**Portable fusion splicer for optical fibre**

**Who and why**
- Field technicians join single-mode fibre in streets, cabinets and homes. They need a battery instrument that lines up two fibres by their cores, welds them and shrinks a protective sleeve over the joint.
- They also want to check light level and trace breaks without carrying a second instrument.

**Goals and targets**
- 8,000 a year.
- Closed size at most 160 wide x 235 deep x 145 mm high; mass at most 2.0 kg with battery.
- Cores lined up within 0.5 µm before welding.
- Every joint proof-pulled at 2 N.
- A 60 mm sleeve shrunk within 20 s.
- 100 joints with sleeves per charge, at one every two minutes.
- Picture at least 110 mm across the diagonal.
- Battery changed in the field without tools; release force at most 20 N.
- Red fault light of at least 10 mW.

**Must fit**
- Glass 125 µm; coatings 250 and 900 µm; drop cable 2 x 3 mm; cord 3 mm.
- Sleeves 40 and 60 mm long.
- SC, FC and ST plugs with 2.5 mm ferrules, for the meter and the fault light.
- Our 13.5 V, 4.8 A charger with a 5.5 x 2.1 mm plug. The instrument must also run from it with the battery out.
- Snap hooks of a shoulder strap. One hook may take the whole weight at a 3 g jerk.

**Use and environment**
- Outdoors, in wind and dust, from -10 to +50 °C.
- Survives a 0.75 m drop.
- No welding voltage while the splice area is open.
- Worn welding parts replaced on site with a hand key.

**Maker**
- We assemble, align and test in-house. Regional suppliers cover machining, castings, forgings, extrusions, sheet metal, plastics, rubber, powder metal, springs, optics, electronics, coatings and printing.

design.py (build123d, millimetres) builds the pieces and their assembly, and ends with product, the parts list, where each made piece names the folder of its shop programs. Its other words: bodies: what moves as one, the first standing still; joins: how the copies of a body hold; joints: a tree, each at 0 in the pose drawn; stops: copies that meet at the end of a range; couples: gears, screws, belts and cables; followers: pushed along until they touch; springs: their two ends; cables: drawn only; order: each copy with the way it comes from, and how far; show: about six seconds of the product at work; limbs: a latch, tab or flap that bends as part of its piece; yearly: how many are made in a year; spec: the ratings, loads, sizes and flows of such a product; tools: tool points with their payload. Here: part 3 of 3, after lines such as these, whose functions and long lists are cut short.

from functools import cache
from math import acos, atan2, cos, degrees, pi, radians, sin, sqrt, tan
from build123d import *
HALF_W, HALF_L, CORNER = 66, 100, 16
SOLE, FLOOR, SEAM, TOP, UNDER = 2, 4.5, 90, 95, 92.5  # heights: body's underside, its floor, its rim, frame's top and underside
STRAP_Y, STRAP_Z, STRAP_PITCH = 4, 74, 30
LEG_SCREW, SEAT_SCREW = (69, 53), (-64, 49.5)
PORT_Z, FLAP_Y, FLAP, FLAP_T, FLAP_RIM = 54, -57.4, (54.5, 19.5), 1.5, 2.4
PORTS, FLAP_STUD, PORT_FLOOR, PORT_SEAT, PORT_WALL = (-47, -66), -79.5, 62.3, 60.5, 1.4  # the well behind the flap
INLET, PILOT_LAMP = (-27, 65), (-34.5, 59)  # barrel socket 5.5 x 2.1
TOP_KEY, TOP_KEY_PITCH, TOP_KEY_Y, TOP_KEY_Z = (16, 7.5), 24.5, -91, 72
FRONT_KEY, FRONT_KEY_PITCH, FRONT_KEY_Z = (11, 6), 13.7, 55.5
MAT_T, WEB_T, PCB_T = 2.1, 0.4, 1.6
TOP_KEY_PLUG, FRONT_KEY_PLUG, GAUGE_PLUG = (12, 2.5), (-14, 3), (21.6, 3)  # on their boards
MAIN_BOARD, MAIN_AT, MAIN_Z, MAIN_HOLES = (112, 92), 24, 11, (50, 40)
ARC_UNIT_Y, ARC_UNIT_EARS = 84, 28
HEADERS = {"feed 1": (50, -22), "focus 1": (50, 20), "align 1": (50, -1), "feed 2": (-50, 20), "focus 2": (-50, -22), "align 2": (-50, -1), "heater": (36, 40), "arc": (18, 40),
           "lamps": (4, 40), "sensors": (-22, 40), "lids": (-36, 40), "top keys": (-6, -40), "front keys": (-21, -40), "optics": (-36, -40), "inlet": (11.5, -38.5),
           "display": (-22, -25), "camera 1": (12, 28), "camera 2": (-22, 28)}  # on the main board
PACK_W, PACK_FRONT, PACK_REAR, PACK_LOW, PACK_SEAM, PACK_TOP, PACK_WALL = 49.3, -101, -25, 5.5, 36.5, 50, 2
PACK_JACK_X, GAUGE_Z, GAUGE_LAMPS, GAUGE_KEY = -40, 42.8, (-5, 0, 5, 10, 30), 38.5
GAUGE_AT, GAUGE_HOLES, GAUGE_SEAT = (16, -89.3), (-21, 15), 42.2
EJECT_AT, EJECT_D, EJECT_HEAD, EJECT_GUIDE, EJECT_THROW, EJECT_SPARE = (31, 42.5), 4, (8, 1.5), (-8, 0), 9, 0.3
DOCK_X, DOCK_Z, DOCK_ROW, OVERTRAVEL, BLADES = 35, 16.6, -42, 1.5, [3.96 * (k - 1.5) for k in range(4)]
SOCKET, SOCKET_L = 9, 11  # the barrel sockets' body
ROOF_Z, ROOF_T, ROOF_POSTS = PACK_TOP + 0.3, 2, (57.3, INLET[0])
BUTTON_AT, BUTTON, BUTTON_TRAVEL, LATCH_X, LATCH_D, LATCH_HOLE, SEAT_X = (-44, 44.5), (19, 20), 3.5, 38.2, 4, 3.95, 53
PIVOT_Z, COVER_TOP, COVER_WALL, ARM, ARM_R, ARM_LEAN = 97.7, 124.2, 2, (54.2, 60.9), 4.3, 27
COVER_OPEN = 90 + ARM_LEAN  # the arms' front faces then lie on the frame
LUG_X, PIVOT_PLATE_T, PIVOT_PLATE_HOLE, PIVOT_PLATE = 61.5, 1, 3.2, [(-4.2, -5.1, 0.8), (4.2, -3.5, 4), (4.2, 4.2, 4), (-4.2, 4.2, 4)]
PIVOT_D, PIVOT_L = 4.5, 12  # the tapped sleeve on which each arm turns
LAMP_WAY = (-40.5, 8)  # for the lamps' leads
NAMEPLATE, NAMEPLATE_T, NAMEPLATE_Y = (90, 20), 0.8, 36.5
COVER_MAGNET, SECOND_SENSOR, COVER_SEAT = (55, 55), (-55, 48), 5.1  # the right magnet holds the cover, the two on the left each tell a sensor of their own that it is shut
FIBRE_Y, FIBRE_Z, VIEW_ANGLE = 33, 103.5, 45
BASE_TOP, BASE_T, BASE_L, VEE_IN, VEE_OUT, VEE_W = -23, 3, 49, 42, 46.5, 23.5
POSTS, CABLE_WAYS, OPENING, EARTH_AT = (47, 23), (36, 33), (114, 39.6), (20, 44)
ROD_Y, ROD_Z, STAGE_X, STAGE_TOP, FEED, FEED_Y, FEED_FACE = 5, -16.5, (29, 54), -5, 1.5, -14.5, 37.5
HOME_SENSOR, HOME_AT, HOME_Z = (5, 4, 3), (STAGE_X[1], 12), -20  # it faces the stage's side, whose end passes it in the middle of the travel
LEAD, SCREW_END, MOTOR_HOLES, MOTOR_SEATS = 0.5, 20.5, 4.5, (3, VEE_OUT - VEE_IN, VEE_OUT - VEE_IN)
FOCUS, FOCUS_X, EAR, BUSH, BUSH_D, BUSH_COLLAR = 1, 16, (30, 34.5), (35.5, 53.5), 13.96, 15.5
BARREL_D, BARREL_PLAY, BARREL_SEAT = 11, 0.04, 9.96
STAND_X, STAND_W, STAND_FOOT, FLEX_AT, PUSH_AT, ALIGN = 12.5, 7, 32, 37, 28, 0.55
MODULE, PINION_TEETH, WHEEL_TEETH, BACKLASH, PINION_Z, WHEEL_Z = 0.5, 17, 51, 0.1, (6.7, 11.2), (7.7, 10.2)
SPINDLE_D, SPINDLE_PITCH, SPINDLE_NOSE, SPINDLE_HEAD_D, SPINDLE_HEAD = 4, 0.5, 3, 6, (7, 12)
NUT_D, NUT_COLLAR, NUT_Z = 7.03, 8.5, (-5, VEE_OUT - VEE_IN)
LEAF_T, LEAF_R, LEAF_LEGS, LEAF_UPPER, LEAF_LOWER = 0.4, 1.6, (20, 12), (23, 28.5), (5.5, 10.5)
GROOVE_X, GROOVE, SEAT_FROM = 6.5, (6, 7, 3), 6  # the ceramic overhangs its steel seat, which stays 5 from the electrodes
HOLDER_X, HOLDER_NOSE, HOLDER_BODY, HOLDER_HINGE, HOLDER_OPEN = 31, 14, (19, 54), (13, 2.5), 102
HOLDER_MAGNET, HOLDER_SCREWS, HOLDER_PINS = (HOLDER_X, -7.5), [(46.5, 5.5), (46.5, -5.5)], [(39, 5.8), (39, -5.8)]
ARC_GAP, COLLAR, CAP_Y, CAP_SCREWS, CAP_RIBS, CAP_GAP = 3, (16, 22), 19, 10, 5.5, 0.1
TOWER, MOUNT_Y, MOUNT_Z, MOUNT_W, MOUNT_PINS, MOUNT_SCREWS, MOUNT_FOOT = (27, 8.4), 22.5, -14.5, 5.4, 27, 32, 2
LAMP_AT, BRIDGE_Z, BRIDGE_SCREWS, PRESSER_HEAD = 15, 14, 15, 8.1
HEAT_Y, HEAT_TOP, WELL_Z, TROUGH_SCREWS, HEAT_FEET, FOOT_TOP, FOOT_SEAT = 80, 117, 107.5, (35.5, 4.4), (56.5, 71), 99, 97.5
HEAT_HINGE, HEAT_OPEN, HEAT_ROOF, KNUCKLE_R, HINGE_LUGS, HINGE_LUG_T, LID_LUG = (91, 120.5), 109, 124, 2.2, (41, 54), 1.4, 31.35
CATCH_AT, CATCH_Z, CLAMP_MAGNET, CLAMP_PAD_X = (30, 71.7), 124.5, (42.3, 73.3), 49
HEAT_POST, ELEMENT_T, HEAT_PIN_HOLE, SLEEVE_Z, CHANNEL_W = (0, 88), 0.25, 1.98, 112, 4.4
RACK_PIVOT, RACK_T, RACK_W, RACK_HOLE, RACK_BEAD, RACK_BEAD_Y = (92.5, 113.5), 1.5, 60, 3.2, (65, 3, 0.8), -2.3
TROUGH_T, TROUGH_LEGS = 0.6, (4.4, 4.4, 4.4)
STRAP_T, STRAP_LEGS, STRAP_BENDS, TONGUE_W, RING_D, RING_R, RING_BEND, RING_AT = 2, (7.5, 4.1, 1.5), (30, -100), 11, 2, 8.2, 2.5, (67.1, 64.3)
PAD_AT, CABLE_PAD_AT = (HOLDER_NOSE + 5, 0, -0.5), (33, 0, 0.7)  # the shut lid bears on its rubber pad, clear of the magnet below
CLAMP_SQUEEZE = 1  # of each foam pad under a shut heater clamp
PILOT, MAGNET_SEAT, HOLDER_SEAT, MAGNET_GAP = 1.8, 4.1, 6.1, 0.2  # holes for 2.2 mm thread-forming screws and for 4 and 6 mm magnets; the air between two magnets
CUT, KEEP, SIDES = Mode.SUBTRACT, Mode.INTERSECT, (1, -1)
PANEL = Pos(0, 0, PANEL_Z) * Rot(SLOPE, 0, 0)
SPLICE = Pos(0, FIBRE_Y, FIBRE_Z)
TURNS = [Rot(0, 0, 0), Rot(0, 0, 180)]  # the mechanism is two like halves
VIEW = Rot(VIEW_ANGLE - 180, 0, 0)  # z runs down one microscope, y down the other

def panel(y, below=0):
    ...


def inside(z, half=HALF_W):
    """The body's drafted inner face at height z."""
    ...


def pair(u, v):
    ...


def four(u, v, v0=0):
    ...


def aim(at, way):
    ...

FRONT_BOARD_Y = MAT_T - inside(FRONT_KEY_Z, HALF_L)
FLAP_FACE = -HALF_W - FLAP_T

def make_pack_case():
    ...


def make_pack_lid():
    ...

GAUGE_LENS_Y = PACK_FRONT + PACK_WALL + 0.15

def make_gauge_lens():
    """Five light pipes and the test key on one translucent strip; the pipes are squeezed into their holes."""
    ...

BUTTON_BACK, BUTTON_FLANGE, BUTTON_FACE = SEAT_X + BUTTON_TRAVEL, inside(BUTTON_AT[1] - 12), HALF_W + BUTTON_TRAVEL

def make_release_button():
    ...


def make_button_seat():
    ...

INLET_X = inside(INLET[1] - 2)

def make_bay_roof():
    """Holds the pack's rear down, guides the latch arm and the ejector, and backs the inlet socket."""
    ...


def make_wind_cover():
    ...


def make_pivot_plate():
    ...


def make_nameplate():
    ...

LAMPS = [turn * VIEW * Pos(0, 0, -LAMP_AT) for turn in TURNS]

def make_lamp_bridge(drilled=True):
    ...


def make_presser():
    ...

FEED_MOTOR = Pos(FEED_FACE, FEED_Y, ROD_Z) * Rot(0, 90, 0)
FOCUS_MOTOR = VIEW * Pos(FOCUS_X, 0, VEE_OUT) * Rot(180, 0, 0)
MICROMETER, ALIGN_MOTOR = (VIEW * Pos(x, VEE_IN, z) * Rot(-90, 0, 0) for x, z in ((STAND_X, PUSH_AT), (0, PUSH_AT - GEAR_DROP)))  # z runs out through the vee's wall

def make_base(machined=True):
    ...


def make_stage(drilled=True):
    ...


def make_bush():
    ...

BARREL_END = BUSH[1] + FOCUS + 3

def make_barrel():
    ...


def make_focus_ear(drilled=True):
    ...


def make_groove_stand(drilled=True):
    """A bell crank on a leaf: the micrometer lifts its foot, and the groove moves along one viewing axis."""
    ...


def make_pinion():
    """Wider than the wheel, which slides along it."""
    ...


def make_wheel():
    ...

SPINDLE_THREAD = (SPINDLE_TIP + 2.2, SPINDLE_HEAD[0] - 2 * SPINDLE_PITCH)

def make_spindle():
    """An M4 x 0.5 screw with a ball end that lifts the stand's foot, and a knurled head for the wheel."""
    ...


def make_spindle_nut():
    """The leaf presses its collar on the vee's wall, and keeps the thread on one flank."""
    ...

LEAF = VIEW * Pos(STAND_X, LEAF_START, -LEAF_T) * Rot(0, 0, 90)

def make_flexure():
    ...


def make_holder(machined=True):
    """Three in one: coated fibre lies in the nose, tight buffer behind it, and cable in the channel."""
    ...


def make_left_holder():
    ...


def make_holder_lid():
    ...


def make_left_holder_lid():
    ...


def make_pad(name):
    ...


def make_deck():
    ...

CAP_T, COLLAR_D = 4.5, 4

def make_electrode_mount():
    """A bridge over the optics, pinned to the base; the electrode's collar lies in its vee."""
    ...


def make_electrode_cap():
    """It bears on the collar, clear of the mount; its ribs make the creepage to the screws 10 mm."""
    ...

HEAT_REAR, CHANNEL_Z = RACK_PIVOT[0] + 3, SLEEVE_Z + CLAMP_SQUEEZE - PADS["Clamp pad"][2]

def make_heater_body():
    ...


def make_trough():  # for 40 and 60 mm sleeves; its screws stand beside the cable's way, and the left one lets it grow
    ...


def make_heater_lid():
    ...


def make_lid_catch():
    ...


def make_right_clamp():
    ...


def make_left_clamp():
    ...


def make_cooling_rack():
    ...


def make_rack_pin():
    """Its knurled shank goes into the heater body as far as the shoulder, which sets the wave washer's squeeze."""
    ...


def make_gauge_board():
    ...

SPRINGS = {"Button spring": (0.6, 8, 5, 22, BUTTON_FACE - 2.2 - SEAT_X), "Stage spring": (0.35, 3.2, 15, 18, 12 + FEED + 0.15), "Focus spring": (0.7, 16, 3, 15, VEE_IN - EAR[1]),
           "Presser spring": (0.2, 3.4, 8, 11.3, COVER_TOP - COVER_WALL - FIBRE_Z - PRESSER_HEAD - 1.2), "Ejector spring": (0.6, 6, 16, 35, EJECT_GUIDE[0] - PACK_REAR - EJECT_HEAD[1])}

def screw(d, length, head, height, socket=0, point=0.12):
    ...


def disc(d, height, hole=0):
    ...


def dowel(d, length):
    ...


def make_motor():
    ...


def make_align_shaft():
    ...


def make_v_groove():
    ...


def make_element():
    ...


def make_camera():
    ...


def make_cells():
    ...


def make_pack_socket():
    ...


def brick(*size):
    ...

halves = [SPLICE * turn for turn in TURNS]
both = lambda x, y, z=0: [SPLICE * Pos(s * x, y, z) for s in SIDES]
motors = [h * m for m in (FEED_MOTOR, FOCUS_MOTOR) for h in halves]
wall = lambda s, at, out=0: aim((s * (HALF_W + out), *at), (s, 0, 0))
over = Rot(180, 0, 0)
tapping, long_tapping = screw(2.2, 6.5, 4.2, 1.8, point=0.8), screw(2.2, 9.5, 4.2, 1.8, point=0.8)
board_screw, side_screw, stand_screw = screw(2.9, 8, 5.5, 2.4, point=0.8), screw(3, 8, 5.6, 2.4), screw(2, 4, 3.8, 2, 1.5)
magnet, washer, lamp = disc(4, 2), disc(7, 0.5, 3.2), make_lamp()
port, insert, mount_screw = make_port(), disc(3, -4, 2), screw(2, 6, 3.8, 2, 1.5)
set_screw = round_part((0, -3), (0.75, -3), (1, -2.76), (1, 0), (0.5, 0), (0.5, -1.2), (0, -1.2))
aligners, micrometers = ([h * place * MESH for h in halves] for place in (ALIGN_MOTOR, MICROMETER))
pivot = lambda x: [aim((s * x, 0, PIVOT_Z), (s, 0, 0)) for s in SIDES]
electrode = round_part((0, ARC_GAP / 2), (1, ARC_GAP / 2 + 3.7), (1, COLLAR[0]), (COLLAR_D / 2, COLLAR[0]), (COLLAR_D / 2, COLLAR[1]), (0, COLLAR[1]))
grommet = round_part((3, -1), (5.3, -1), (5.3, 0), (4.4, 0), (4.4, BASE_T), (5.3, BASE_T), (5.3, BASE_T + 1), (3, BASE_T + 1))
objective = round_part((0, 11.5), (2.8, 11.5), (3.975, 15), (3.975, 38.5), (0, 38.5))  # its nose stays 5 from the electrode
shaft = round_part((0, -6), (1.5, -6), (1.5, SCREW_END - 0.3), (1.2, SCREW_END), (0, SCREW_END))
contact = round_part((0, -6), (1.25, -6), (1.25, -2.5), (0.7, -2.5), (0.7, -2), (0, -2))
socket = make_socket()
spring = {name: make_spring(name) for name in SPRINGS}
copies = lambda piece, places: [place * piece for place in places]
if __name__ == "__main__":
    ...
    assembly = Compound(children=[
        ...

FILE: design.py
        *copies(board_screw, [Pos(*at, MAIN_Z + PCB_T) for at in four(*MAIN_HOLES, MAIN_AT) + pair(ARC_UNIT_EARS, ARC_UNIT_Y)]),  # Board screw
        Pos(0, *BUTTON_AT) * make_release_button(),  # Release button-1
        Pos(LATCH_X, BUTTON_AT[0], PACK_TOP - 3) * dowel(LATCH_D, 10),  # Latch pin-1

        Pos(0, *BUTTON_AT) * make_button_seat(),  # Button seat-1
        aim((SEAT_X, *BUTTON_AT), (1, 0, 0)) * spring["Button spring"],  # Button spring-1
        wall(1, SEAT_SCREW) * screw(2.9, 9.5, 5.5, 2.4, point=0.8),  # Seat screw-1
        Location() * make_bay_roof(),  # Bay roof-1
        *copies(long_tapping, [Pos(*at, ROOF_Z + ROOF_T) for at in pair(*ROOF_POSTS)]),  # Roof screw
        Location() * make_pack_case(),  # Pack case-1
        Location() * make_pack_lid(),  # Pack lid-1
        Location() * make_cells(),  # Cells-1
        Location() * make_pack_socket(),  # Pack connector-1
        Pos(PACK_JACK_X, PACK_FRONT + PACK_WALL + 0.05, PACK_SEAM) * Rot(90, 0, 0) * socket,  # Charge socket-1
        Pos(0, GAUGE_LENS_Y, GAUGE_Z) * Rot(90, 0, 0) * make_gauge_lens(),  # Gauge lens-1
        Pos(*GAUGE_AT, GAUGE_SEAT - PCB_T) * make_gauge_board(),  # Gauge board-1
        *copies(tapping, [Pos(GAUGE_AT[0] + x, GAUGE_AT[1], GAUGE_SEAT - PCB_T) * over for x in GAUGE_HOLES]),  # Gauge screw
        SPLICE * make_base(),  # Base-1
        *copies(grommet, [SPLICE * Pos(*at, BASE_TOP - BASE_T) for at in four(*CABLE_WAYS)]),  # Grommet
        SPLICE * Pos(*EARTH_AT, BASE_TOP) * disc(5, 0.8, 2.2),  # Earth tag-1
        SPLICE * Pos(*EARTH_AT, BASE_TOP + 0.8) * stand_screw,  # Earth screw-1
        *copies(make_stage(), halves),  # Stage
        *copies(dowel(2, 8), [h * Pos(*at, STAGE_TOP - 4) for h in halves for at in HOLDER_PINS]),  # Stage pin
        *copies(dowel(4, 35), [h * aim((STAGE_X[0] - 5, s * ROD_Y, ROD_Z), (1, 0, 0)) for h in halves for s in SIDES]),  # Guide rod
        *copies(spring["Stage spring"], [h * aim((STAGE_X[1] - 12, 0, ROD_Z), (1, 0, 0)) for h in halves]),  # Stage spring
        *copies(brick(*HOME_SENSOR), [h * Pos(*HOME_AT, HOME_Z) for h in halves]),  # Home sensor
        *copies(make_motor(), motors),  # Motor
        *copies(shaft, motors),  # Motor shaft
        *copies(screw(1.6, 6, 3, 1.6, 1.5), [m * Pos(s * MOTOR_HOLES, 0, MOTOR_SEATS[0]) for m in motors[:2] for s in SIDES]),  # Feed motor screw
        *copies(screw(1.6, 8, 3, 1.6, 1.5), [m * Pos(s * MOTOR_HOLES, 0, MOTOR_SEATS[1]) for m in motors[2:] for s in SIDES]),  # Focus motor screw
        *copies(make_bush(), [h * VIEW for h in halves]),  # Bush
        *copies(make_barrel(), [h * VIEW for h in halves]),  # Barrel
        *copies(make_focus_ear(), [h * VIEW for h in halves]),  # Focus ear
        *copies(set_screw, [h * VIEW * aim((0, -BARREL_SEAT / 2 - 3, sum(EAR) / 2), (0, -1, 0)) for h in halves]),  # Ear screw
        *copies(spring["Focus spring"], [h * VIEW * Pos(0, 0, EAR[1]) for h in halves]),  # Focus spring
        *copies(objective, [h * VIEW for h in halves]),  # Objective
        *copies(make_camera(), [h * VIEW for h in halves]),  # Camera
        *copies(make_flexure(), [h * LEAF for h in halves]),  # Flexure
        *copies(make_groove_stand(), halves),  # Groove stand
        *copies(stand_screw, [h * VIEW * aim((STAND_X, VEE_IN - LEAF_T, a), (0, -1, 0)) for h in halves for a in LEAF_LOWER]),  # Flexure screw

        *copies(stand_screw, [h * VIEW * Pos(STAND_X, b, -LEAF_T) * over for h in halves for b in LEAF_UPPER]),  # Stand screw

        *copies(make_v_groove(), [h * Pos(GROOVE_X, 0, 0) for h in halves]),  # V-groove
        *copies(make_motor(), [h * ALIGN_MOTOR for h in halves]),  # Align motor
        *copies(make_align_shaft(), aligners),  # Align motor shaft
        *copies(screw(1.6, 8, 3, 1.6, 1.5), [h * ALIGN_MOTOR * Pos(s * MOTOR_HOLES, 0, MOTOR_SEATS[2]) for h in halves for s in SIDES]),  # Align motor screw
        *copies(make_pinion(), aligners),  # Pinion
        *copies(make_wheel(), micrometers),  # Wheel
        *copies(make_spindle(), micrometers),  # Spindle
        *copies(make_spindle_nut(), micrometers),  # Spindle nut
        SPLICE * make_deck(),  # Deck-1
        *copies(screw(3, 10, 5.5, 3, 2.5), [Pos(*at, TOP + 2) for at in four(*POSTS, FIBRE_Y)]),  # Deck screw
        *copies(make_electrode_mount(), halves),  # Electrode mount
        *copies(dowel(2, 6), [h * Pos(*at, MOUNT_Z - 4) for h in halves for at in pair(MOUNT_PINS, MOUNT_Y)]),  # Mount pin
        *copies(mount_screw, [h * Pos(*at, MOUNT_Z + MOUNT_FOOT) for h in halves for at in pair(MOUNT_SCREWS, MOUNT_Y)]),  # Mount screw
        *copies(insert, [h * Pos(*at, 0) for h in halves for at in pair(CAP_SCREWS, CAP_Y)]),  # Cap insert
        *copies(contact, [h * Pos(0, CAP_Y, 0) for h in halves]),  # Electrode contact
        *copies(electrode, [h * Rot(-90, 0, 0) for h in halves]),  # Electrode
        *copies(make_electrode_cap(), halves),  # Electrode cap
        *copies(screw(2, 8, 3.8, 2, 1.5), [h * Pos(*at, CAP_T) for h in halves for at in pair(CAP_SCREWS, CAP_Y)]),  # Cap screw
        SPLICE * make_holder(),  # Holder-1
        SPLICE * make_left_holder(),  # Left holder-1
        *copies(mount_screw, [h * Pos(*at, -2.4) for h in halves for at in HOLDER_SCREWS]),  # Holder screw
        SPLICE * make_holder_lid(),  # Holder lid-1
        SPLICE * make_left_holder_lid(),  # Left holder lid-1
        *copies(dowel(2, 20), [place * aim((-10, 0, 0), (1, 0, 0)) for place in both(HOLDER_X, *HOLDER_HINGE)]),  # Holder pin
        *copies(make_pad("Holder pad"), both(*PAD_AT)),  # Holder pad
        *copies(make_pad("Cable pad"), both(*CABLE_PAD_AT)),  # Cable pad
        *copies(disc(6, 3), both(*HOLDER_MAGNET, -3) + both(*HOLDER_MAGNET, MAGNET_GAP)),  # Holder magnet
        Location() * make_wind_cover(),  # Wind cover-1
        Pos(0, NAMEPLATE_Y, COVER_TOP) * make_nameplate(),  # Nameplate-1
        *copies(disc(PIVOT_D, -PIVOT_L, 3), pivot(HALF_W)),  # Pivot sleeve
        *copies(disc(7, -0.5, PIVOT_D + 0.1), pivot(LUG_X)),  # Pivot shim
        *copies(make_pivot_plate(), [Pos(x, 0, PIVOT_Z) * Plane.YZ.location for x in (HALF_W, -HALF_W - PIVOT_PLATE_T)]),  # Pivot plate
        *copies(disc(5.6, 0.8, 3.1), pivot(HALF_W + PIVOT_PLATE_T)),  # Pivot lock washer
        *copies(washer, pivot(HALF_W - PIVOT_L - 0.5)),  # Pivot washer
        *copies(screw(3, 6, 5.5, 3, 2.5), pivot(HALF_W + PIVOT_PLATE_T + 0.8) + [place * over for place in pivot(HALF_W - PIVOT_L - 0.5)]),  # Pivot screw
        *copies(disc(5, 2), [Pos(*COVER_MAGNET, TOP), *[Pos(*at, TOP + 2 + MAGNET_GAP) for at in [*pair(*COVER_MAGNET), SECOND_SENSOR]]]),  # Cover magnet
        *copies(disc(4, 2), [Pos(*pair(*COVER_MAGNET)[1], TOP), Pos(*pair(*CATCH_AT)[1], CATCH_Z - 2.1), Pos(*SECOND_SENSOR, TOP)]),  # Lid sensor
        SPLICE * make_lamp_bridge(),  # Lamp bridge-1
        *copies(tapping, [SPLICE * Pos(*at, BRIDGE_Z - 2) * over for at in pair(BRIDGE_SCREWS, 0)]),  # Bridge screw
        *copies(lamp, [SPLICE * place * Pos(0, 0, -1) for place in LAMPS]),  # Lamp
        *copies(make_presser(), [h * Pos(GROOVE_X, 0, 0) for h in halves]),  # Presser
        *copies(spring["Presser spring"], [h * Pos(GROOVE_X, 0, PRESSER_HEAD + 1.2) for h in halves]),  # Presser spring
        Location() * make_heater_body(),  # Heater body-1
        *copies(long_tapping, [*[Pos(*at, FOOT_SEAT) for at in pair(*HEAT_FEET)], Pos(*HEAT_POST, UNDER) * over]),  # Heater screw
        Pos(0, HEAT_Y, WELL_Z + 2) * make_element(),  # Heating element-1
        Pos(0, HEAT_Y, WELL_Z + 2) * make_trough(),  # Trough-1
        *copies(tapping, [Pos(*at, WELL_Z + 2 + TROUGH_T) for at in pair(TROUGH_SCREWS[0], HEAT_Y + TROUGH_SCREWS[1])]),  # Trough screw
        Location() * make_heater_lid(),  # Heater lid-1
        *copies(make_lid_catch(), [Pos(*at, CATCH_Z) for at in pair(*CATCH_AT)]),  # Lid catch
        *copies(magnet, [*[Pos(*at, CATCH_Z) for at in pair(*CATCH_AT)], Pos(*CATCH_AT, CATCH_Z - 2.1)]),  # Lid magnet
        Location() * make_right_clamp(),  # Right clamp-1
        Location() * make_left_clamp(),  # Left clamp-1
        *copies(make_pad("Clamp pad"), [Pos(*at, z) for z in (SLEEVE_Z - CLAMP_SQUEEZE, CHANNEL_Z) for at in pair(CLAMP_PAD_X, HEAT_Y)]),  # Clamp pad
        *copies(magnet, [Pos(*at, HEAT_TOP + z) for z in (-2, MAGNET_GAP) for at in pair(*CLAMP_MAGNET)]),  # Clamp magnet
        *copies(dowel(2, 25), [aim((s * (LID_LUG - 1.4), *HEAT_HINGE), (s, 0, 0)) for s in SIDES]),  # Heater pin
        Pos(0, *RACK_PIVOT) * make_cooling_rack(),  # Cooling rack-1
        *copies(disc(5.5, 0.5, 3.1), [aim((s * (RACK_W + RACK_T), *RACK_PIVOT), (s, 0, 0)) for s in SIDES]),  # Rack washer
        *copies(make_rack_pin(), [aim((s * RACK_W, *RACK_PIVOT), (s, 0, 0)) for s in SIDES]),  # Rack pin
    ])


def made(material, finish, *names, **more):
    return {name: {"folder": name.lower().replace(" ", "_").replace("-", "_"), "material": material, "finish": finish, **more} for name in names}


def bought(what, *names, **more):
    return {name: {"bought": what, **more} for name in names}


def thread(male, d, pitch, start, end):
    return {"male": male, "d": d, "pitch": pitch, "from": start, "to": end}


def n(name, *numbers):
    return [f"{name}-{k}" for k in numbers]


def spot(place, *at):
    return list((place * Pos(*at)).position)


def way(place, *to):
    return list(((place * Pos(*to)).position - place.position))


def put(names, come=None, travel=40):
    return {"put": [names] if isinstance(names, str) else names, **({"from": come, "travel": travel} if come else {})}


def group(name, come, travel, *steps):
    return [{"group": name, "steps": list(steps)}, put("@" + name, come, travel)]


def joint(name, kind, at, axis, span, on="frame", **more):
    return {"name": name, "type": kind, "on": on, "moves": name, "at": list(at), "axis": list(axis), **({"range": list(span)} if span else {}), **more}


def cable(d, colour, *points):
    """Points are (x, y, z) on the frame, or (x, y, z, body)."""
    p = [Vector(*q[:3]) for q in points]
    return {"d": d, "finish": colour + " rubber", "through": [[q[3] if len(q) > 3 else "frame", list(q[:3]), list((p[min(k + 1, len(p) - 1)] - p[max(k - 1, 0)]).normalized())] for k, q in enumerate(points)]}


def twin(d, *points, ends=((), ())):
    return [cable(d, colour, *[(x + s * d / 2, *rest) for x, *rest in points], *end) for s, colour, end in zip(SIDES, ("red", "black"), ends)]


def lead(header, *points, d=1, pins=(0.5, -0.5), pitch=1.25):
    """Ends on a header of the main board; pins counts pitches from its middle."""
    x, y = HEADERS[header]
    return twin(d, *points, ends=[[(x + k * pitch, y + MAIN_AT, MAIN_Z + z) for z in (16, PCB_T)] for k in pins])


UP, DOWN, RIGHT, LEFT, BACK, FORWARD = [0, 0, 1], [0, 0, -1], [1, 0, 0], [-1, 0, 0], [0, 1, 0], [0, -1, 0]
HALVES = [(k, s, SPLICE * turn) for k, s, turn in zip((1, 2), SIDES, TURNS)]
GREEN, DARK, BLACK = "#6fa8a2 paint", "#2a2e35 plastic", "#14161c rubber"
FEED_TURNS, FOCUS_TURNS, SPINDLE_TURNS = 360 * FEED / LEAD, 360 * FOCUS / LEAD, 360 * ALIGN / SPINDLE_PITCH
ALIGN_TURNS = SPINDLE_TURNS * WHEEL_TEETH / PINION_TEETH
STAND_SWING = round(ALIGN / PUSH_AT / radians(1), 2)
MOTOR_THREADS = [thread(False, 1.6, 0.35, [s * MOTOR_HOLES, 0, 0], [s * MOTOR_HOLES, 0, -4]) for s in SIDES]
HOLDERS, HOLDER_LIDS = ("Holder-1", "Left holder-1"), ("Holder lid-1", "Left holder lid-1")

mechanism = [put("Base-1"), put([*n("Grommet", 1, 2, 3, 4), *n("Mount pin", 1, 2, 3, 4), "Earth tag-1"], UP, 10), put("Earth screw-1", UP, 10)]
for k, s, h in HALVES:
    mechanism += [*group(f"stage {k}", UP, 25, put(f"Stage-{k}"), put(n("Stage pin", 2 * k - 1, 2 * k), UP, 10), put(f"Stage spring-{k}", [s, 0, 0], 15)),
                  put(n("Guide rod", 2 * k - 1, 2 * k), [s, 0, 0], 45), put(f"Home sensor-{k}", UP)]
    for m, axis, come, travel in ((k, "Feed", [-s, 0, 0], 21), (k + 2, "Focus", way(h * VIEW, 0, 0, 1), 25)):
        mechanism += [put([f"Motor-{m}", f"Motor shaft-{m}"], come, travel), put(n(f"{axis} motor screw", 2 * k - 1, 2 * k), [-v for v in come], 30)]
    out, into = way(h * MICROMETER, 0, 0, 1), way(h * MICROMETER, 0, 0, -1)
    mechanism += [put(f"Spindle nut-{k}", into, 15), put([f"Align motor-{k}", f"Align motor shaft-{k}"], into, 45), put(n("Align motor screw", 2 * k - 1, 2 * k), out, 15),
                  *group(f"micrometer {k}", out, 20, put(f"Spindle-{k}"), put(f"Wheel-{k}", out, 10)), put(f"Pinion-{k}", out, 10)]
for k, s, h in HALVES:
    out, into = way(h * VIEW, 0, 0, 1), way(h * VIEW, 0, 0, -1)
    mechanism += [put(f"Bush-{k}", out, 25), put(f"Focus spring-{k}", into, 50), put(f"Focus ear-{k}", into, 50),
                  *group(f"microscope {k}", out, 50, put(f"Barrel-{k}"), put(f"Objective-{k}", into, 15)), put(f"Ear screw-{k}", way(h * VIEW, 0, -1, 0), 10)]
for k, s, h in HALVES:
    lift = way(h * VIEW, 0, -1, 0)
    mechanism += [put(f"Flexure-{k}", lift, 30), put(n("Flexure screw", 2 * k - 1, 2 * k), lift, 30), {"put": [f"Groove stand-{k}"], "path": [way(h * VIEW, 0, -13, 0), [0, 0, 50]]},
                  put(n("Stand screw", 2 * k - 1, 2 * k), way(h * VIEW, 0, 0, -1), 8)]
for k, s, h in HALVES:
    mechanism += group(f"mount {k}", UP, 25, put(f"Electrode mount-{k}"), put(n("Cap insert", 2 * k - 1, 2 * k), UP, 10), put(f"Electrode contact-{k}", DOWN, 15))
# Both grooves are bonded at once, on a gauge that lies in the electrodes' seats, so that fibre and arc cross
mechanism += [put(n("Mount screw", 1, 2, 3, 4), UP, 25), put(n("V-groove", 1, 2), UP, 10)]
# Each camera is slid on its barrel's flange until a fibre in the grooves lies in the middle of its view, and bonded there
mechanism += [put(f"Camera-{k}", way(h * VIEW, 0, 0, 1), 10) for k, _, h in HALVES]
mechanism += [put(n("Electrode", 1, 2), UP), put(n("Electrode cap", 1, 2), UP), put(n("Cap screw", 1, 2, 3, 4), UP)]

# All above the body is built on the bench. Its leads are threaded before their plug housings go on, and reach the main board while it hangs over the open body.
upper = [
    *mechanism,
    *group("top", UP, 45, put("Top frame-1"), put("Display-1", way(PANEL, 0, 0, -1), 30), put(n("Display stay", 1, 2), DOWN, 30), put(n("Stay screw", 1, 2, 3, 4), DOWN, 15),
           put("Top keypad-1", DOWN, 20), put("Top key board-1", DOWN, 20), put(n("Key board screw", 1, 2), DOWN, 15), put("Bezel-1", UP, 20),
           put("Heater body-1", UP), put(n("Heater screw", 1, 2), UP), put("Heater screw-3", DOWN, 15)),
    put("Bumper-1", UP, 60), put("Deck-1", UP), put(n("Deck screw", 1, 2, 3, 4), UP), put(["Cover magnet-1", *n("Lid sensor", 1, 3)], UP),
    *[step for (k, s, _), holder, lid in zip(HALVES, HOLDERS, HOLDER_LIDS) for step in (
        put(holder, UP), put([*n("Holder screw", 2 * k - 1, 2 * k), f"Holder magnet-{k}"], UP),
        *group(f"holder lid {k}", UP, 20, put(lid), put([f"Holder pad-{k}", f"Cable pad-{k}", f"Holder magnet-{k + 2}"], DOWN, 10)), put(f"Holder pin-{k}", [s, 0, 0], 25))],
    put(["Lid sensor-2", "Lid magnet-3", *n("Clamp magnet", 1, 2), *n("Clamp pad", 3, 4)], UP), *group("trough", UP, 40, put("Trough-1"), put("Heating element-1", DOWN, 10)), put(n("Trough screw", 1, 2), UP),
    *group("heater lid", UP, 20, put("Heater lid-1"), put(n("Lid catch", 1, 2), UP, 10), put(n("Lid magnet", 1, 2), DOWN, 10)),
    *[step for (k, s, _), side in zip(HALVES, ("Right", "Left")) for step in (
        *group(f"clamp {k}", UP, 20, put(f"{side} clamp-1"), put([f"Clamp pad-{k}", f"Clamp magnet-{k + 2}"], DOWN, 10)), put(f"Heater pin-{k}", [s, 0, 0], 35))],
    put("Cooling rack-1", BACK, 20), *[put(f"Rack {part}-{k}", [s, 0, 0], 10) for k, s, _ in HALVES for part in ("washer", "pin")],
    *group("cover", UP, 40, put("Wind cover-1"), put("Nameplate-1", UP, 10), put([*n("Cover magnet", 2, 3, 4), *n("Presser spring", 1, 2)], DOWN, 30),
           *group("bridge", DOWN, 30, put("Lamp bridge-1"), put(n("Presser", 1, 2), UP, 20), *[put(f"Lamp-{k}", way(h * VIEW, 0, 0, -1), 10) for k, _, h in HALVES]), put(n("Bridge screw", 1, 2), DOWN, 25)),
    *[step for k, s, _ in HALVES for step in (put(f"Pivot shim-{k}", FORWARD, 12), *[put(f"Pivot {part}-{k}", [s, 0, 0], 15) for part in ("sleeve", "plate", "lock washer", "screw")],
                                              put(f"Pivot washer-{k}", [-s, 0, 0], 10), put(f"Pivot screw-{k + 2}", [-s, 0, 0], 10))]]

order = [
    put("Body-1"), {"put": ["Front keypad-1"], "path": [[0, 14, 0], [0, 0, 50]]}, put("Front key board-1", UP),
    *group("ports", LEFT, 20, put("Port frame-1"), put(["Meter port-1", "Locator port-1"], LEFT, 20), put(n("Port nut", 1, 2), RIGHT, 15)),
    {"group": "release", "steps": [put("Release button-1"), put("Button spring-1", LEFT, 12), put("Button seat-1", LEFT, 30), put("Latch pin-1", UP, 15)]},
    {"put": ["@release"], "path": [[-10, 0, 0], [0, 0, 60]]}, put("Seat screw-1", RIGHT, 15), put("Pilot lamp-1", LEFT, 10),
    *group("control", UP, 90, put("Main board-1"), put("Dock connector-1", UP, 10)), put("Arc unit-1", UP, 90), put(n("Board screw", *range(1, 7)), UP, 90),
    *group("roof", UP, 55, put("Bay roof-1"), put("Ejector spring-1", DOWN, 10), put("Ejector-1", FORWARD, 40), put("Ejector clip-1", DOWN, 10)), put(n("Roof screw", 1, 2), UP, 45), put("Power socket-1", UP, 35),
    *group("upper", UP, 70, *upper), put("Frame screw-3", FORWARD, 15), put("Boot-1", DOWN, 55), put("Port flap-1", LEFT, 10),
    *[step for k, s, _ in HALVES for step in (put([f"Leg screw-{k}", f"Frame screw-{k}", f"Bumper screw-{k}"], [s, 0, 0], 15), put(f"D-ring-{k}", [s, 0, 0], 10), put(f"Strap bracket-{k}", [s, 0, 0], 10),
                                              put(n("Strap screw", 2 * k - 1, 2 * k), [s, 0, 0], 12))],
    {"group": "pack", "steps": [put("Pack case-1"), put("Pack connector-1", BACK, 15), put(["Cells-1", "Charge socket-1"], UP, 45),
                                *group("pack lid", UP, 20, put("Pack lid-1"), put("Gauge lens-1", BACK, 5), put("Gauge board-1", DOWN, 15), put(n("Gauge screw", 1, 2), DOWN, 15))]},
    {**put("@pack", FORWARD, 85), "aside": {copy: [-BUTTON_TRAVEL, 0, 0] for copy in ("Release button-1", "Latch pin-1")}}]

bodies = {
    "frame": [],
    "cover": ["Wind cover-1", "Nameplate-1", *n("Cover magnet", 2, 3, 4), "Lamp bridge-1", *n("Bridge screw", 1, 2), *n("Lamp", 1, 2), *n("Presser spring", 1, 2)],
    "heater lid": ["Heater lid-1", *n("Lid catch", 1, 2), *n("Lid magnet", 1, 2)], "rack": ["Cooling rack-1"], "button": ["Release button-1", "Latch pin-1"], "ejector": ["Ejector-1", "Ejector clip-1"],
    "pack": ["Pack case-1", "Pack lid-1", "Cells-1", "Pack connector-1", "Charge socket-1", "Gauge lens-1", "Gauge board-1", *n("Gauge screw", 1, 2)]}
# The keys and the gauge's test key bend on their webs, and have no joints
joints = [
    joint("cover", "hinge", (0, 0, PIVOT_Z), RIGHT, (0, COVER_OPEN)),
    joint("rack", "hinge", (0, *RACK_PIVOT), LEFT, (0, 90), holds_by=["Rack washer-1", "Cooling rack-1"]),
    joint("heater lid", "hinge", (0, *HEAT_HINGE), LEFT, (0, HEAT_OPEN), after={"rack": 90}),
    joint("button", "slide", (HALF_W, *BUTTON_AT), LEFT, (0, BUTTON_TRAVEL)),
    joint("ejector", "slide", (EJECT_AT[0], sum(EJECT_GUIDE) / 2, EJECT_AT[1]), FORWARD, (-OVERTRAVEL - EJECT_SPARE, EJECT_THROW)),
    joint("pack", "slide", (0, PACK_FRONT, PACK_SEAM), FORWARD, (-OVERTRAVEL, 80), comes_out=True, after={"button": BUTTON_TRAVEL}, holds_by=["Latch pin-1", "Pack lid-1"])]

stops = [{"joint": name, "at": at, "between": n(a, 1) + n(b, 1)} for name, at, a, b in (
    ("cover", 0, "Wind cover", "Top frame"), ("cover", COVER_OPEN, "Wind cover", "Top frame"), ("heater lid", HEAT_OPEN, "Heater lid", "Heater body"), ("rack", 90, "Cooling rack", "Heater body"),
    ("button", 0, "Release button", "Body"), ("button", BUTTON_TRAVEL, "Release button", "Button seat"), ("pack", -OVERTRAVEL, "Pack case", "Body"),
    ("ejector", -OVERTRAVEL - EJECT_SPARE, "Ejector", "Bay roof"), ("ejector", EJECT_THROW, "Ejector clip", "Bay roof"))]

springs = [{"copy": "Button spring-1", "from": ["frame", [SEAT_X, *BUTTON_AT]], "to": ["button", [BUTTON_FACE - 2.2, *BUTTON_AT]]},
           {"copy": "Ejector spring-1", "from": ["frame", [EJECT_AT[0], EJECT_GUIDE[0], EJECT_AT[1]]], "to": ["ejector", [EJECT_AT[0], PACK_REAR + EJECT_HEAD[1], EJECT_AT[1]]]}]
couples, followers = [], [{"joint": "ejector", "between": ["Ejector-1", "Pack lid-1"], "toward": 1}]
# The pack is welded by ultrasound, the inserts are set hot, the bushes take retaining compound, and the foil heater has a silicone adhesive good to 260 C
joins = [[*n(a, 1), *n(b, 1), how] for a, b, how in (
    ("Bezel", "Top frame", "glue"), ("Display", "Top frame", "glue"), ("Boot", "Body", "glue"), ("Port frame", "Body", "glue"), ("Port flap", "Port frame", "snap"), ("Power socket", "Bay roof", "glue"), ("Pilot lamp", "Body", "glue"),
    ("Dock connector", "Main board", "solder"), ("Latch pin", "Release button", "press"), ("Pack lid", "Pack case", "weld"), ("Cells", "Pack case", "glue"), ("Pack connector", "Pack case", "glue"),
    ("Charge socket", "Pack case", "glue"), ("Gauge lens", "Pack lid", "press"), ("Nameplate", "Wind cover", "glue"), ("Cover magnet", "Deck", "glue"), ("Lid sensor", "Deck", "glue"),
    ("Heating element", "Trough", "glue"), ("Ejector clip", "Ejector", "snap"))]
joins += [[copy, host, how] for many, host, how in (
    (n("Cover magnet", 2, 3, 4), "Wind cover-1", "glue"), (["Lid sensor-3"], "Deck-1", "glue"), (["Lid sensor-2", "Lid magnet-3"], "Heater body-1", "glue"), (n("Grommet", 1, 2, 3, 4), "Base-1", "snap"),
    (n("Guide rod", 1, 2, 3, 4) + n("Mount pin", 1, 2, 3, 4) + n("Spindle nut", 1, 2), "Base-1", "press"), (n("Pivot sleeve", 1, 2), "Top frame-1", "press"), (n("Clamp pad", 3, 4), "Heater body-1", "glue"), (n("Rack pin", 1, 2) + n("Heater pin", 1, 2), "Heater body-1", "press"),
    *[(n(a, 2 * k - 1, 2 * k), f"{b}-{k}", "press") for k in (1, 2) for a, b in (("Cap insert", "Electrode mount"), ("Stage pin", "Stage"))]) for copy in many]
looms = [
    lead("display", (0, -30, panel(-30, 6.3)), (0, -24, 72), (-12, -17, 58), (-16, -15, 44)),
    lead("top keys", (TOP_KEY_PLUG[0], TOP_KEY_Y + TOP_KEY_PLUG[1], TOP_KEY_Z - MAT_T - PCB_T), (11, -80, 61), (-4, -24, 61), (-6, -17, 52), pins=(-2.5, -1.5)),
    lead("front keys", (FRONT_KEY_PLUG[0], FRONT_BOARD_Y + PCB_T, FRONT_KEY_Z + FRONT_KEY_PLUG[1]), (-16, -80, 59), (-20, -24, 61), (-21, -17, 52), pins=(-2.5, -1.5)),
    *[lead("optics", (11 - PORT_FLOOR, y, PORT_Z), (-48, y + 1, 55.5), (-44, y + 5, 60), (-38, -23, 61), (-36, -17, 52), pins=(k - 1.5, k - 0.5)) for k, y in zip((0, 2), PORTS)],
    lead("inlet", (INLET_X - SOCKET_L, *INLET), (46, -26, 65), (32, -23, 63), (21, -17, 57), (18, -14, 42), d=1.6, pins=(1.5, 0.5), pitch=3),
    lead("inlet", (inside(PILOT_LAMP[1]) - 5, *PILOT_LAMP), (52, -36, 60), (40, -33, 62), (24, -26, 61), (14, -17, 55), (10, -14, 42), pins=(-1.5, -0.5), pitch=3),
    lead("heater", (0, HEAT_Y, WELL_Z + 2 - ELEMENT_T), (0, HEAT_Y, 90), (8, 86, 85), (28, 88, 66), (36, 68, 40), d=1.4, pins=(-1.5, -0.5), pitch=3.96),
    lead("lids", *[(*pair(*COVER_MAGNET)[1], z) for z in (TOP, 90)], (-50, 64, 87), (-CABLE_WAYS[0], FIBRE_Y + CABLE_WAYS[1], 78), (-37, 66, 42), pins=(-2.5, -0.5)),
    lead("lids", (*SECOND_SENSOR, TOP), (-54.5, 50.5, 91.3), (-52.5, 57, 89.3), (-48, 63.5, 86), (-CABLE_WAYS[0], FIBRE_Y + CABLE_WAYS[1], 78), (-40, 66, 42), pins=(-5.5, -3.5)),
    lead("lids", *[(*pair(*CATCH_AT)[1], z) for z in (CATCH_Z - 2.1, 109)], (-6, HEAT_Y, 99), (-3, HEAT_Y, 90), (-8, 86, 85), (-28, 88, 66), (-36, 68, 40), pins=(0.5, 2.5)),
    lead("arc", (18, ARC_UNIT_Y - 10, MAIN_Z + 17), (18, 69, 29), d=1.4, pins=(2, 1), pitch=2.5),
    [cable(1.4, "green", spot(SPLICE, EARTH_AT[0], EARTH_AT[1] + 2.5, BASE_TOP + 0.4), (20, 85, 82), (19, 84, 60), *[(HEADERS["arc"][0], MAIN_AT + HEADERS["arc"][1], MAIN_Z + z) for z in (22, PCB_T)])],  # bonds the base to the arc's return
    *[lead("lamps", (*spot(SPLICE * place, 0, 0, -5), "cover"), (-24, 22 + 22 * k, 119, "cover"), (-38, 16, 112, "cover"), (*LAMP_WAY, 101, "cover"), (*LAMP_WAY, 90), (-CABLE_WAYS[0], 0, 78), (-34, 30, 40),
           pins=(2 * k - 1.5, 2 * k - 0.5))
      for k, place in enumerate(LAMPS)],
    twin(1.4, (PACK_JACK_X, -88, PACK_SEAM, "pack"), (-32, -85, 36, "pack"), (24, -85, 34, "pack"), (28, -76, 32, "pack"), (23.5, -70, 32, "pack")),
    twin(1, (GAUGE_AT[0] + GAUGE_PLUG[0], GAUGE_AT[1] + GAUGE_PLUG[1], GAUGE_SEAT, "pack"), (37.6, -82.5, 43.7, "pack"), (36, -74, 41, "pack"), (23.5, -62, 34, "pack")),
    twin(1.8, (23.5, -48, 20, "pack"), (32, -44, 17, "pack"), (DOCK_X, PACK_REAR - 10, DOCK_Z, "pack"))]
for (k, s, h), side, holder, lid in zip(HALVES, ("Right", "Left"), HOLDERS, HOLDER_LIDS):
    view, down, hole = h * VIEW, way(h * VIEW, 0, 0, 1), spot(h, CABLE_WAYS[0], -CABLE_WAYS[1], -28)
    bodies |= {f"feed {k}": [f"Stage-{k}", holder, f"Holder pin-{k}", f"Holder magnet-{k}", *n("Holder screw", 2 * k - 1, 2 * k), *n("Stage pin", 2 * k - 1, 2 * k)],
               f"holder lid {k}": [lid, f"Holder pad-{k}", f"Cable pad-{k}", f"Holder magnet-{k + 2}"],
               f"feed motor {k}": [f"Motor shaft-{k}"], f"focus motor {k}": [f"Motor shaft-{k + 2}"],
               f"focus {k}": [f"Barrel-{k}", f"Focus ear-{k}", f"Ear screw-{k}", f"Objective-{k}", f"Camera-{k}"],
               f"align motor {k}": [f"Align motor shaft-{k}", f"Pinion-{k}"], f"micrometer {k}": [f"Spindle-{k}", f"Wheel-{k}"],
               f"align {k}": [f"Groove stand-{k}", f"V-groove-{k}", *n("Stand screw", 2 * k - 1, 2 * k)], f"presser {k}": [f"Presser-{k}"],
               f"clamp {k}": [f"{side} clamp-1", f"Clamp pad-{k}", f"Clamp magnet-{k + 2}"], f"ring {k}": [f"D-ring-{k}"]}
    joints += [joint(f"feed motor {k}", "hinge", spot(h * FEED_MOTOR, 0, 0, 0), [s, 0, 0], (-FEED_TURNS, FEED_TURNS)),
               joint(f"feed {k}", "slide", spot(h, sum(STAGE_X) / 2, 0, ROD_Z), [-s, 0, 0], (-FEED, FEED)),
               joint(f"holder lid {k}", "hinge", spot(SPLICE, s * HOLDER_X, *HOLDER_HINGE), LEFT, (0, HOLDER_OPEN), on=f"feed {k}", after={"cover": COVER_OPEN}),
               joint(f"focus motor {k}", "hinge", spot(h * FOCUS_MOTOR, 0, 0, 0), way(view, 0, 0, -1), (-FOCUS_TURNS, FOCUS_TURNS)),
               joint(f"focus {k}", "slide", spot(view, 0, 0, VEE_IN), down, (-FOCUS, FOCUS)),
               joint(f"align motor {k}", "hinge", spot(h * ALIGN_MOTOR, 0, 0, 0), way(view, 0, -1, 0), (-ALIGN_TURNS, ALIGN_TURNS)),
               joint(f"micrometer {k}", "screw", spot(h * MICROMETER, 0, 0, 0), way(view, 0, -1, 0), (-SPINDLE_TURNS, SPINDLE_TURNS), pitch=SPINDLE_PITCH),
               joint(f"align {k}", "hinge", spot(view, STAND_X, FLEX_AT, -LEAF_T / 2), [s, 0, 0], (-STAND_SWING, STAND_SWING), flexes=f"Flexure-{k}"),  # the leaf bends along its free length
               joint(f"presser {k}", "slide", spot(h, GROOVE_X, 0, 5), UP, (-0.6, 1), on="cover"),
               joint(f"clamp {k}", "hinge", (s * CLAMP_PAD_X, *HEAT_HINGE), LEFT, (0, HEAT_OPEN), after={"rack": 90}),
               joint(f"ring {k}", "hinge", (s * RING_AT[0], STRAP_Y, RING_AT[1]), BACK, None, slack=True)]
    couples += [{"follows": f"feed {k}", "drive": f"feed motor {k}", "ratio": LEAD / 360, "between": [f"Stage-{k}", f"Motor shaft-{k}"]},
                {"follows": f"focus {k}", "drive": f"focus motor {k}", "ratio": LEAD / 360, "between": [f"Focus ear-{k}", f"Motor shaft-{k + 2}"]},
                {"follows": f"micrometer {k}", "drive": f"align motor {k}", "ratio": -PINION_TEETH / WHEEL_TEETH, "between": [f"Wheel-{k}", f"Pinion-{k}"]}]
    followers += [{"joint": f"align {k}", "between": [f"Groove stand-{k}", f"Spindle-{k}"], "toward": -1}, {"joint": f"presser {k}", "between": [f"Presser-{k}", f"V-groove-{k}"], "toward": -1}]
    springs += [{"copy": f"Stage spring-{k}", "from": ["frame", spot(h, STAGE_X[1] + FEED, 0, ROD_Z)], "to": [f"feed {k}", spot(h, STAGE_X[1] - 12, 0, ROD_Z)]},
                {"copy": f"Focus spring-{k}", "from": ["frame", spot(view, 0, 0, VEE_IN)], "to": [f"focus {k}", spot(view, 0, 0, EAR[1])]},
                {"copy": f"Presser spring-{k}", "from": ["cover", [s * GROOVE_X, FIBRE_Y, COVER_TOP - COVER_WALL]], "to": [f"presser {k}", spot(h, GROOVE_X, 0, PRESSER_HEAD + 1.2)]}]
    joins += [[f"{a}-{k}", b, how] for a, b, how in (
        ("Home sensor", "Base-1", "glue"), ("Bush", "Base-1", "glue"), ("Objective", f"Barrel-{k}", "glue"), ("Camera", f"Barrel-{k}", "glue"), ("V-groove", f"Groove stand-{k}", "glue"),
        ("Holder pin", holder, "press"), ("Holder magnet", holder, "glue"), ("Holder pad", lid, "glue"), ("Cable pad", lid, "glue"),
        ("Lamp", "Lamp bridge-1", "glue"), ("Lid catch", "Heater lid-1", "glue"), ("Lid magnet", f"Lid catch-{k}", "glue"), ("Clamp magnet", "Heater body-1", "glue"),
        ("Clamp pad", f"{side} clamp-1", "glue"), ("Electrode contact", f"Electrode mount-{k}", "glue"), ("Pinion", f"Align motor shaft-{k}", "press"), ("Wheel", f"Spindle-{k}", "press"))]
    joins += [[f"{a}-{k + 2}", b, "glue"] for a, b in (("Holder magnet", lid), ("Clamp magnet", f"{side} clamp-1"))]
    looms += [lead(f"feed {k}", spot(h, FEED_FACE - 17, FEED_Y - 5, ROD_Z), spot(h, 20.5, -26, -18), spot(h, 31, -32, -19), hole),
              lead("sensors", spot(h, HOME_AT[0], HOME_AT[1] + HOME_SENSOR[1] / 2, HOME_Z + HOME_SENSOR[2] / 2), spot(h, 54, 28, -20), spot(h, 42, 33, -19), spot(h, *CABLE_WAYS, -28), (s * 33, 50, 36), pins=(3 * k - 5.5, 3 * k - 3.5)),
              lead(f"focus {k}", spot(h * FOCUS_MOTOR, 5, 0, -17), spot(h * FOCUS_MOTOR, 16, 0, -18)),
              lead(f"align {k}", spot(h * ALIGN_MOTOR, 5, 0, -18.5), spot(h * ALIGN_MOTOR, 12, 0, -21), spot(h, 20, -8, -28), spot(h, 20, -24, -26), spot(h, 21, -31, -19), spot(h, 31, -35, -18), hole),
              lead(f"camera {k}", (*spot(view, 0, 0, BARREL_END + 4), f"focus {k}"), spot(view, 0, 8, BARREL_END + 12), spot(h, -2, 34, -72)),
              [cable(2, "white", spot(h, 0, CAP_Y, -6), spot(h, 3, CAP_Y, -9), spot(h, 9, 18, -13.5), spot(h, 20, 19, -15.5), spot(h, 22, 27, -18), spot(h, 32, 33, -19), spot(h, *CABLE_WAYS, -28), (s * 34, 72, 48), (s * 18, ARC_UNIT_Y, MAIN_Z + 20))]]

product = {
    "name": "Optical fibre fusion splicer", "yearly": 8000,
    "pieces": {
        **made("PC-ABS V0", GREEN, "Body", "Top frame"), **made("TPU", BLACK, "Bumper", "Boot", "Port flap"), **made("PC", "#25282d plastic", "Bezel"),
        **made("silicone", "#34373d rubber", "Top keypad", "Front keypad"), **made("silicone", "#c9ced2 rubber", "Gauge lens"),
        **made("rubber EPDM", BLACK, "Holder pad"), **made("foam", BLACK, "Cable pad", "Clamp pad"),  # silicone foam
        **made("PC-ABS V0", DARK, "Wind cover", "Pack case", "Pack lid", "Bay roof", "Lamp bridge", "Port frame"), **made("PA6-GF30", DARK, "Release button"), **made("acetal (POM)", DARK, "Button seat", "Presser"),
        **made("PBT-GF30 V0", DARK, "Deck", "Electrode mount", "Electrode cap"), **made("PPS-GF40", DARK, "Heater body"), **made("PC", "clear", "Heater lid"), **made("PC", DARK, "Lid catch", "Right clamp", "Left clamp"),
        **made("aluminium A380", "aluminium", "Base"), **made("zinc", "#24262b paint", "Holder", "Left holder", "Holder lid", "Left holder lid"), **made("sintered stainless steel", "stainless steel", "Groove stand"),
        **made("sintered bronze", "bronze", "Stage", threads=[thread(False, 3, LEAD, [STAGE_X[1] - 4.5, FEED_Y, ROD_Z], [STAGE_X[1], FEED_Y, ROD_Z])]),
        **made("sintered bronze", "bronze", "Focus ear", threads=[thread(False, 3, LEAD, [FOCUS_X, 0, EAR[0]], [FOCUS_X, 0, EAR[1]])]),
        **made("brass C360", "brass", "Bush"), **made("aluminium 6061-T6", "black anodised aluminium", "Barrel"),
        **made("stainless steel 304", "stainless steel", "Strap bracket", "D-ring", "Cooling rack", "Rack pin", "Pivot plate"), **made("aluminium 5052-H32", "aluminium", "Trough"),
        **made("aluminium 5052-H32", "#8fb8ae paint", "Nameplate"), **made("stainless spring steel 301", "stainless steel", "Flexure", flexible=True),
        **made("cold-heading steel C10C", "zinc steel", "Ejector"), **made("galvanised steel DX51D", "zinc steel", "Display stay"), **made("PA6", "white plastic", "Pinion"), **made("acetal (POM)", "white plastic", "Wheel"),
        **made("stainless steel 304", "stainless steel", "Spindle", threads=[thread(True, SPINDLE_D, SPINDLE_PITCH, *[[0, 0, z] for z in SPINDLE_THREAD])]),
        **made("brass C360", "brass", "Spindle nut", threads=[thread(False, SPINDLE_D, SPINDLE_PITCH, *[[0, 0, z] for z in NUT_Z])]),
        **made("spring steel", "steel", *SPRINGS), **made("FR4", "green", "Main board", "Top key board", "Front key board", "Gauge board"),
        **bought("5 inch TFT display module with cover glass, 8080 bus, 5 V 1.2 W", "Display", finish="#66788a plastic", material="glass", grams=85),
        **bought("Li-ion block of six 18650 cells, 3S2P 11.1 V 5.2 Ah, with protection, balancing charger and thermistor", "Cells", finish="blue plastic", grams=290),
        **bought("geared stepper motor 12 x 10, 1:100, 5 V 1 W, with M3 lead screw shaft", "Motor", finish="steel", grams=10, threads=MOTOR_THREADS),
        **bought("geared stepper motor 12 x 10, 1:100, 5 V 1 W, with M3 lead screw shaft", "Motor shaft", finish="steel", material="steel",
                 threads=[thread(True, 3, LEAD, [0, 0, 2], [0, 0, SCREW_END])]),
        **bought("geared stepper motor 12 x 10, 1:100, 5 V 1 W, with 3 mm D shaft", "Align motor", finish="steel", grams=10, threads=MOTOR_THREADS),
        **bought("geared stepper motor 12 x 10, 1:100, 5 V 1 W, with 3 mm D shaft", "Align motor shaft", finish="steel", material="steel"),
        **bought("microscope objective 8 x 27, NA 0.22, 11.5 working distance", "Objective", finish="blackened steel", grams=4), **bought("CMOS camera module 640 x 480 with frame buffer, 3.3 V 0.3 W", "Camera", finish="green plastic", grams=3),
        **bought("ground zirconia V-groove block, 125 micron", "V-groove", finish="#3a55c8 plastic", material="ceramic", grams=1),
        **bought("tungsten splicer electrode 2 x 21 with collar", "Electrode", finish="steel", grams=1),
        **bought("sprung contact pin 2.5 x 4, 3 N", "Electrode contact", finish="brass", material="brass"), **bought("INSERT M2x4", "Cap insert"),
        **bought("potted arc supply 12 V 12 W, 5 kV strike, current limited", "Arc unit", finish="black plastic", grams=40),
        **bought("self-adhesive polyimide foil heater 2 ohm 36 W, 260 C, with 100k thermistor and thermal fuse", "Heating element", finish="#b8741a plastic", material="polyimide", grams=0.4),
        **bought("InGaAs photodiode receptacle, 2.5 mm ferrule", "Meter port", finish="nickel", grams=5, threads=[thread(True, 8, 1, [0, 0, -1], [0, 0, -9])]),
        **bought("650 nm 15 mW laser receptacle 3 V, 2.5 mm ferrule", "Locator port", finish="nickel", grams=5, threads=[thread(True, 8, 1, [0, 0, -1], [0, 0, -9])]),
        **bought("DC barrel socket 5.5 x 2.1, 5 A", "Power socket", "Charge socket", finish="black plastic", grams=2),
        **bought("battery blade socket, 4 poles 7 A, 4 N to pull", "Pack connector", finish="black plastic", grams=2), **bought("battery blade header, 4 poles 7 A", "Dock connector", finish="black plastic", grams=2),
        **bought("reflective position sensor 3.3 V", "Home sensor", finish="black plastic", grams=0.2), **bought("potted Hall switch 4 x 2, 3.3 V, 150 C", "Lid sensor", finish="black plastic", grams=0.2),

        **bought("LED 3", "Lamp", finish="red plastic"), **bought("LED 3", "Pilot lamp", finish="#3a1414 plastic"), **bought("MAGNET 5x2", "Cover magnet"), **bought("MAGNET 6x3", "Holder magnet"),
        **bought("samarium-cobalt magnet 4 x 2, 300 C", "Lid magnet", "Clamp magnet", finish="nickel", grams=0.2),
        **bought("rubber grommet 9 x 6 for a 3 mm panel", "Grommet", finish=BLACK, material="rubber"),
        **bought("DIN6799 3.2", "Ejector clip"), **bought("TAPPING 2.2x6.5", "Gauge screw", "Key board screw", "Bridge screw", "Trough screw", "Stay screw"),
        **bought("TAPPING 2.2x9.5", "Frame screw", "Heater screw", finish="blackened steel"), **bought("TAPPING 2.2x9.5", "Roof screw"), **bought("TAPPING 2.9x8", "Board screw"), **bought("TAPPING 2.9x9.5", "Seat screw"),
        **bought("ISO7045 M3x8 with locking patch", "Leg screw"), **bought("ISO7045 M3x10 with locking patch", "Strap screw"), **bought("ISO7045 M3x8 with locking patch", "Bumper screw", finish="blackened steel"),

        **bought("ISO4762 M1.6x6 with locking patch", "Feed motor screw"), **bought("ISO4762 M1.6x8 with locking patch", "Focus motor screw", "Align motor screw"), **bought("ISO4762 M2x4 with locking patch", "Flexure screw", "Stand screw"),
        **bought("ISO4762 M2x4", "Earth screw"), **bought("toothed ring terminal M2", "Earth tag", finish="tin", material="brass"), **bought("ISO4026 M2x3 with locking patch", "Ear screw"),
        **bought("ISO4762 M2x6", "Holder screw", "Mount screw"), **bought("ISO4762 M2x8", "Cap screw"), **bought("ISO4762 M3x10", "Deck screw", finish="stainless steel"),
        **bought("ISO4762 M3x6 with locking patch", "Pivot screw", finish="stainless steel"), **bought("ISO7089 M3", "Pivot washer"), **bought("ISO4035 M8x1", "Port nut"),
        **bought("round spacer 4.5 x 12, tapped M3 through", "Pivot sleeve", finish="stainless steel", material="stainless steel", threads=[thread(False, 3, 0.5, [0, 0, 0], [0, 0, -PIVOT_L])]),
        **bought("shim washer 4.6 x 7 x 0.5", "Pivot shim", finish="stainless steel", material="stainless steel"),
        **bought("split lock washer 3.1 x 5.6 x 0.8", "Pivot lock washer", finish="stainless steel", material="stainless steel"),
        **bought("light wave washer 3.1 x 5.5, 20 N", "Rack washer", finish="steel", material="spring steel", flexible=True),
        **bought("ISO2338 4x35", "Guide rod"), **bought("ISO2338 2x8", "Stage pin"), **bought("ISO2338 2x6", "Mount pin"), **bought("grooved pin 2 x 25, knurled end", "Heater pin", finish="steel", material="steel"),
        **bought("grooved pin 4 x 10, knurled end", "Latch pin", finish="steel", material="steel"), **bought("grooved pin 2 x 20, knurled end", "Holder pin", finish="steel", material="steel")},
    "bodies": bodies, "joins": joins, "joints": joints, "stops": stops, "couples": couples, "followers": followers, "springs": springs, "cables": sum(looms, []), "order": order,
    "limbs": [{"name": "flap", "of": "Port flap-1", "box": [[-75, FLAP_STUD + 4, 35], [-PORT_FLOOR, -20, 70]], "at": [FLAP_FACE + FLAP_T / 2, FLAP_STUD + 4, PORT_Z], "axis": UP, "range": [0, 110]}],  # it curls
    "show": [{"move": {"cover": COVER_OPEN, "rack": 90}, "seconds": 1}, {"move": {"holder lid 1": HOLDER_OPEN, "holder lid 2": HOLDER_OPEN}, "seconds": 0.6},
             {"move": {"holder lid 1": 0, "holder lid 2": 0}, "seconds": 0.6},
             {"move": {"feed motor 1": FEED_TURNS, "feed motor 2": FEED_TURNS, "focus motor 1": 360, "focus motor 2": -360, "align motor 1": 720, "align motor 2": -720}, "seconds": 1},
             {"move": {"cover": 0}, "seconds": 0.7}, {"light": True, "seconds": 0.6},
             {"move": {"cover": COVER_OPEN, "heater lid": HEAT_OPEN, "clamp 1": HEAT_OPEN, "clamp 2": HEAT_OPEN}, "seconds": 1}, {"move": {"heater lid": 0, "clamp 1": 0, "clamp 2": 0}, "seconds": 0.7}],
    "spec": {"size": [143, 210, 129], "grams": 1770, "volts": 11.1, "watts": 56, "hot": {"Heating element-1": 200},
             "mates": [*[[copy, "2.5 mm ferrule"] for copy in ("Meter port-1", "Locator port-1")], *[[copy, "barrel plug 5.5 x 2.1"] for copy in ("Power socket-1", "Charge socket-1")]],
             "swap": {"pull": FORWARD, "grip": "Pack case-1", "release": "button", "tools": False},
             "work": [{"drive": "feed motor 1", "by": "motor", "out": "feed 1", "travel": 2 * FEED, "newtons": 2, "rated": 50},
                      {"drive": "focus motor 1", "by": "motor", "out": "focus 1", "travel": 2 * FOCUS, "newtons": 0.5, "rated": 50},
                      {"drive": "align motor 1", "by": "motor", "out": "align 1", "travel": 2.1, "newtons": 100, "rated": 50}]}}
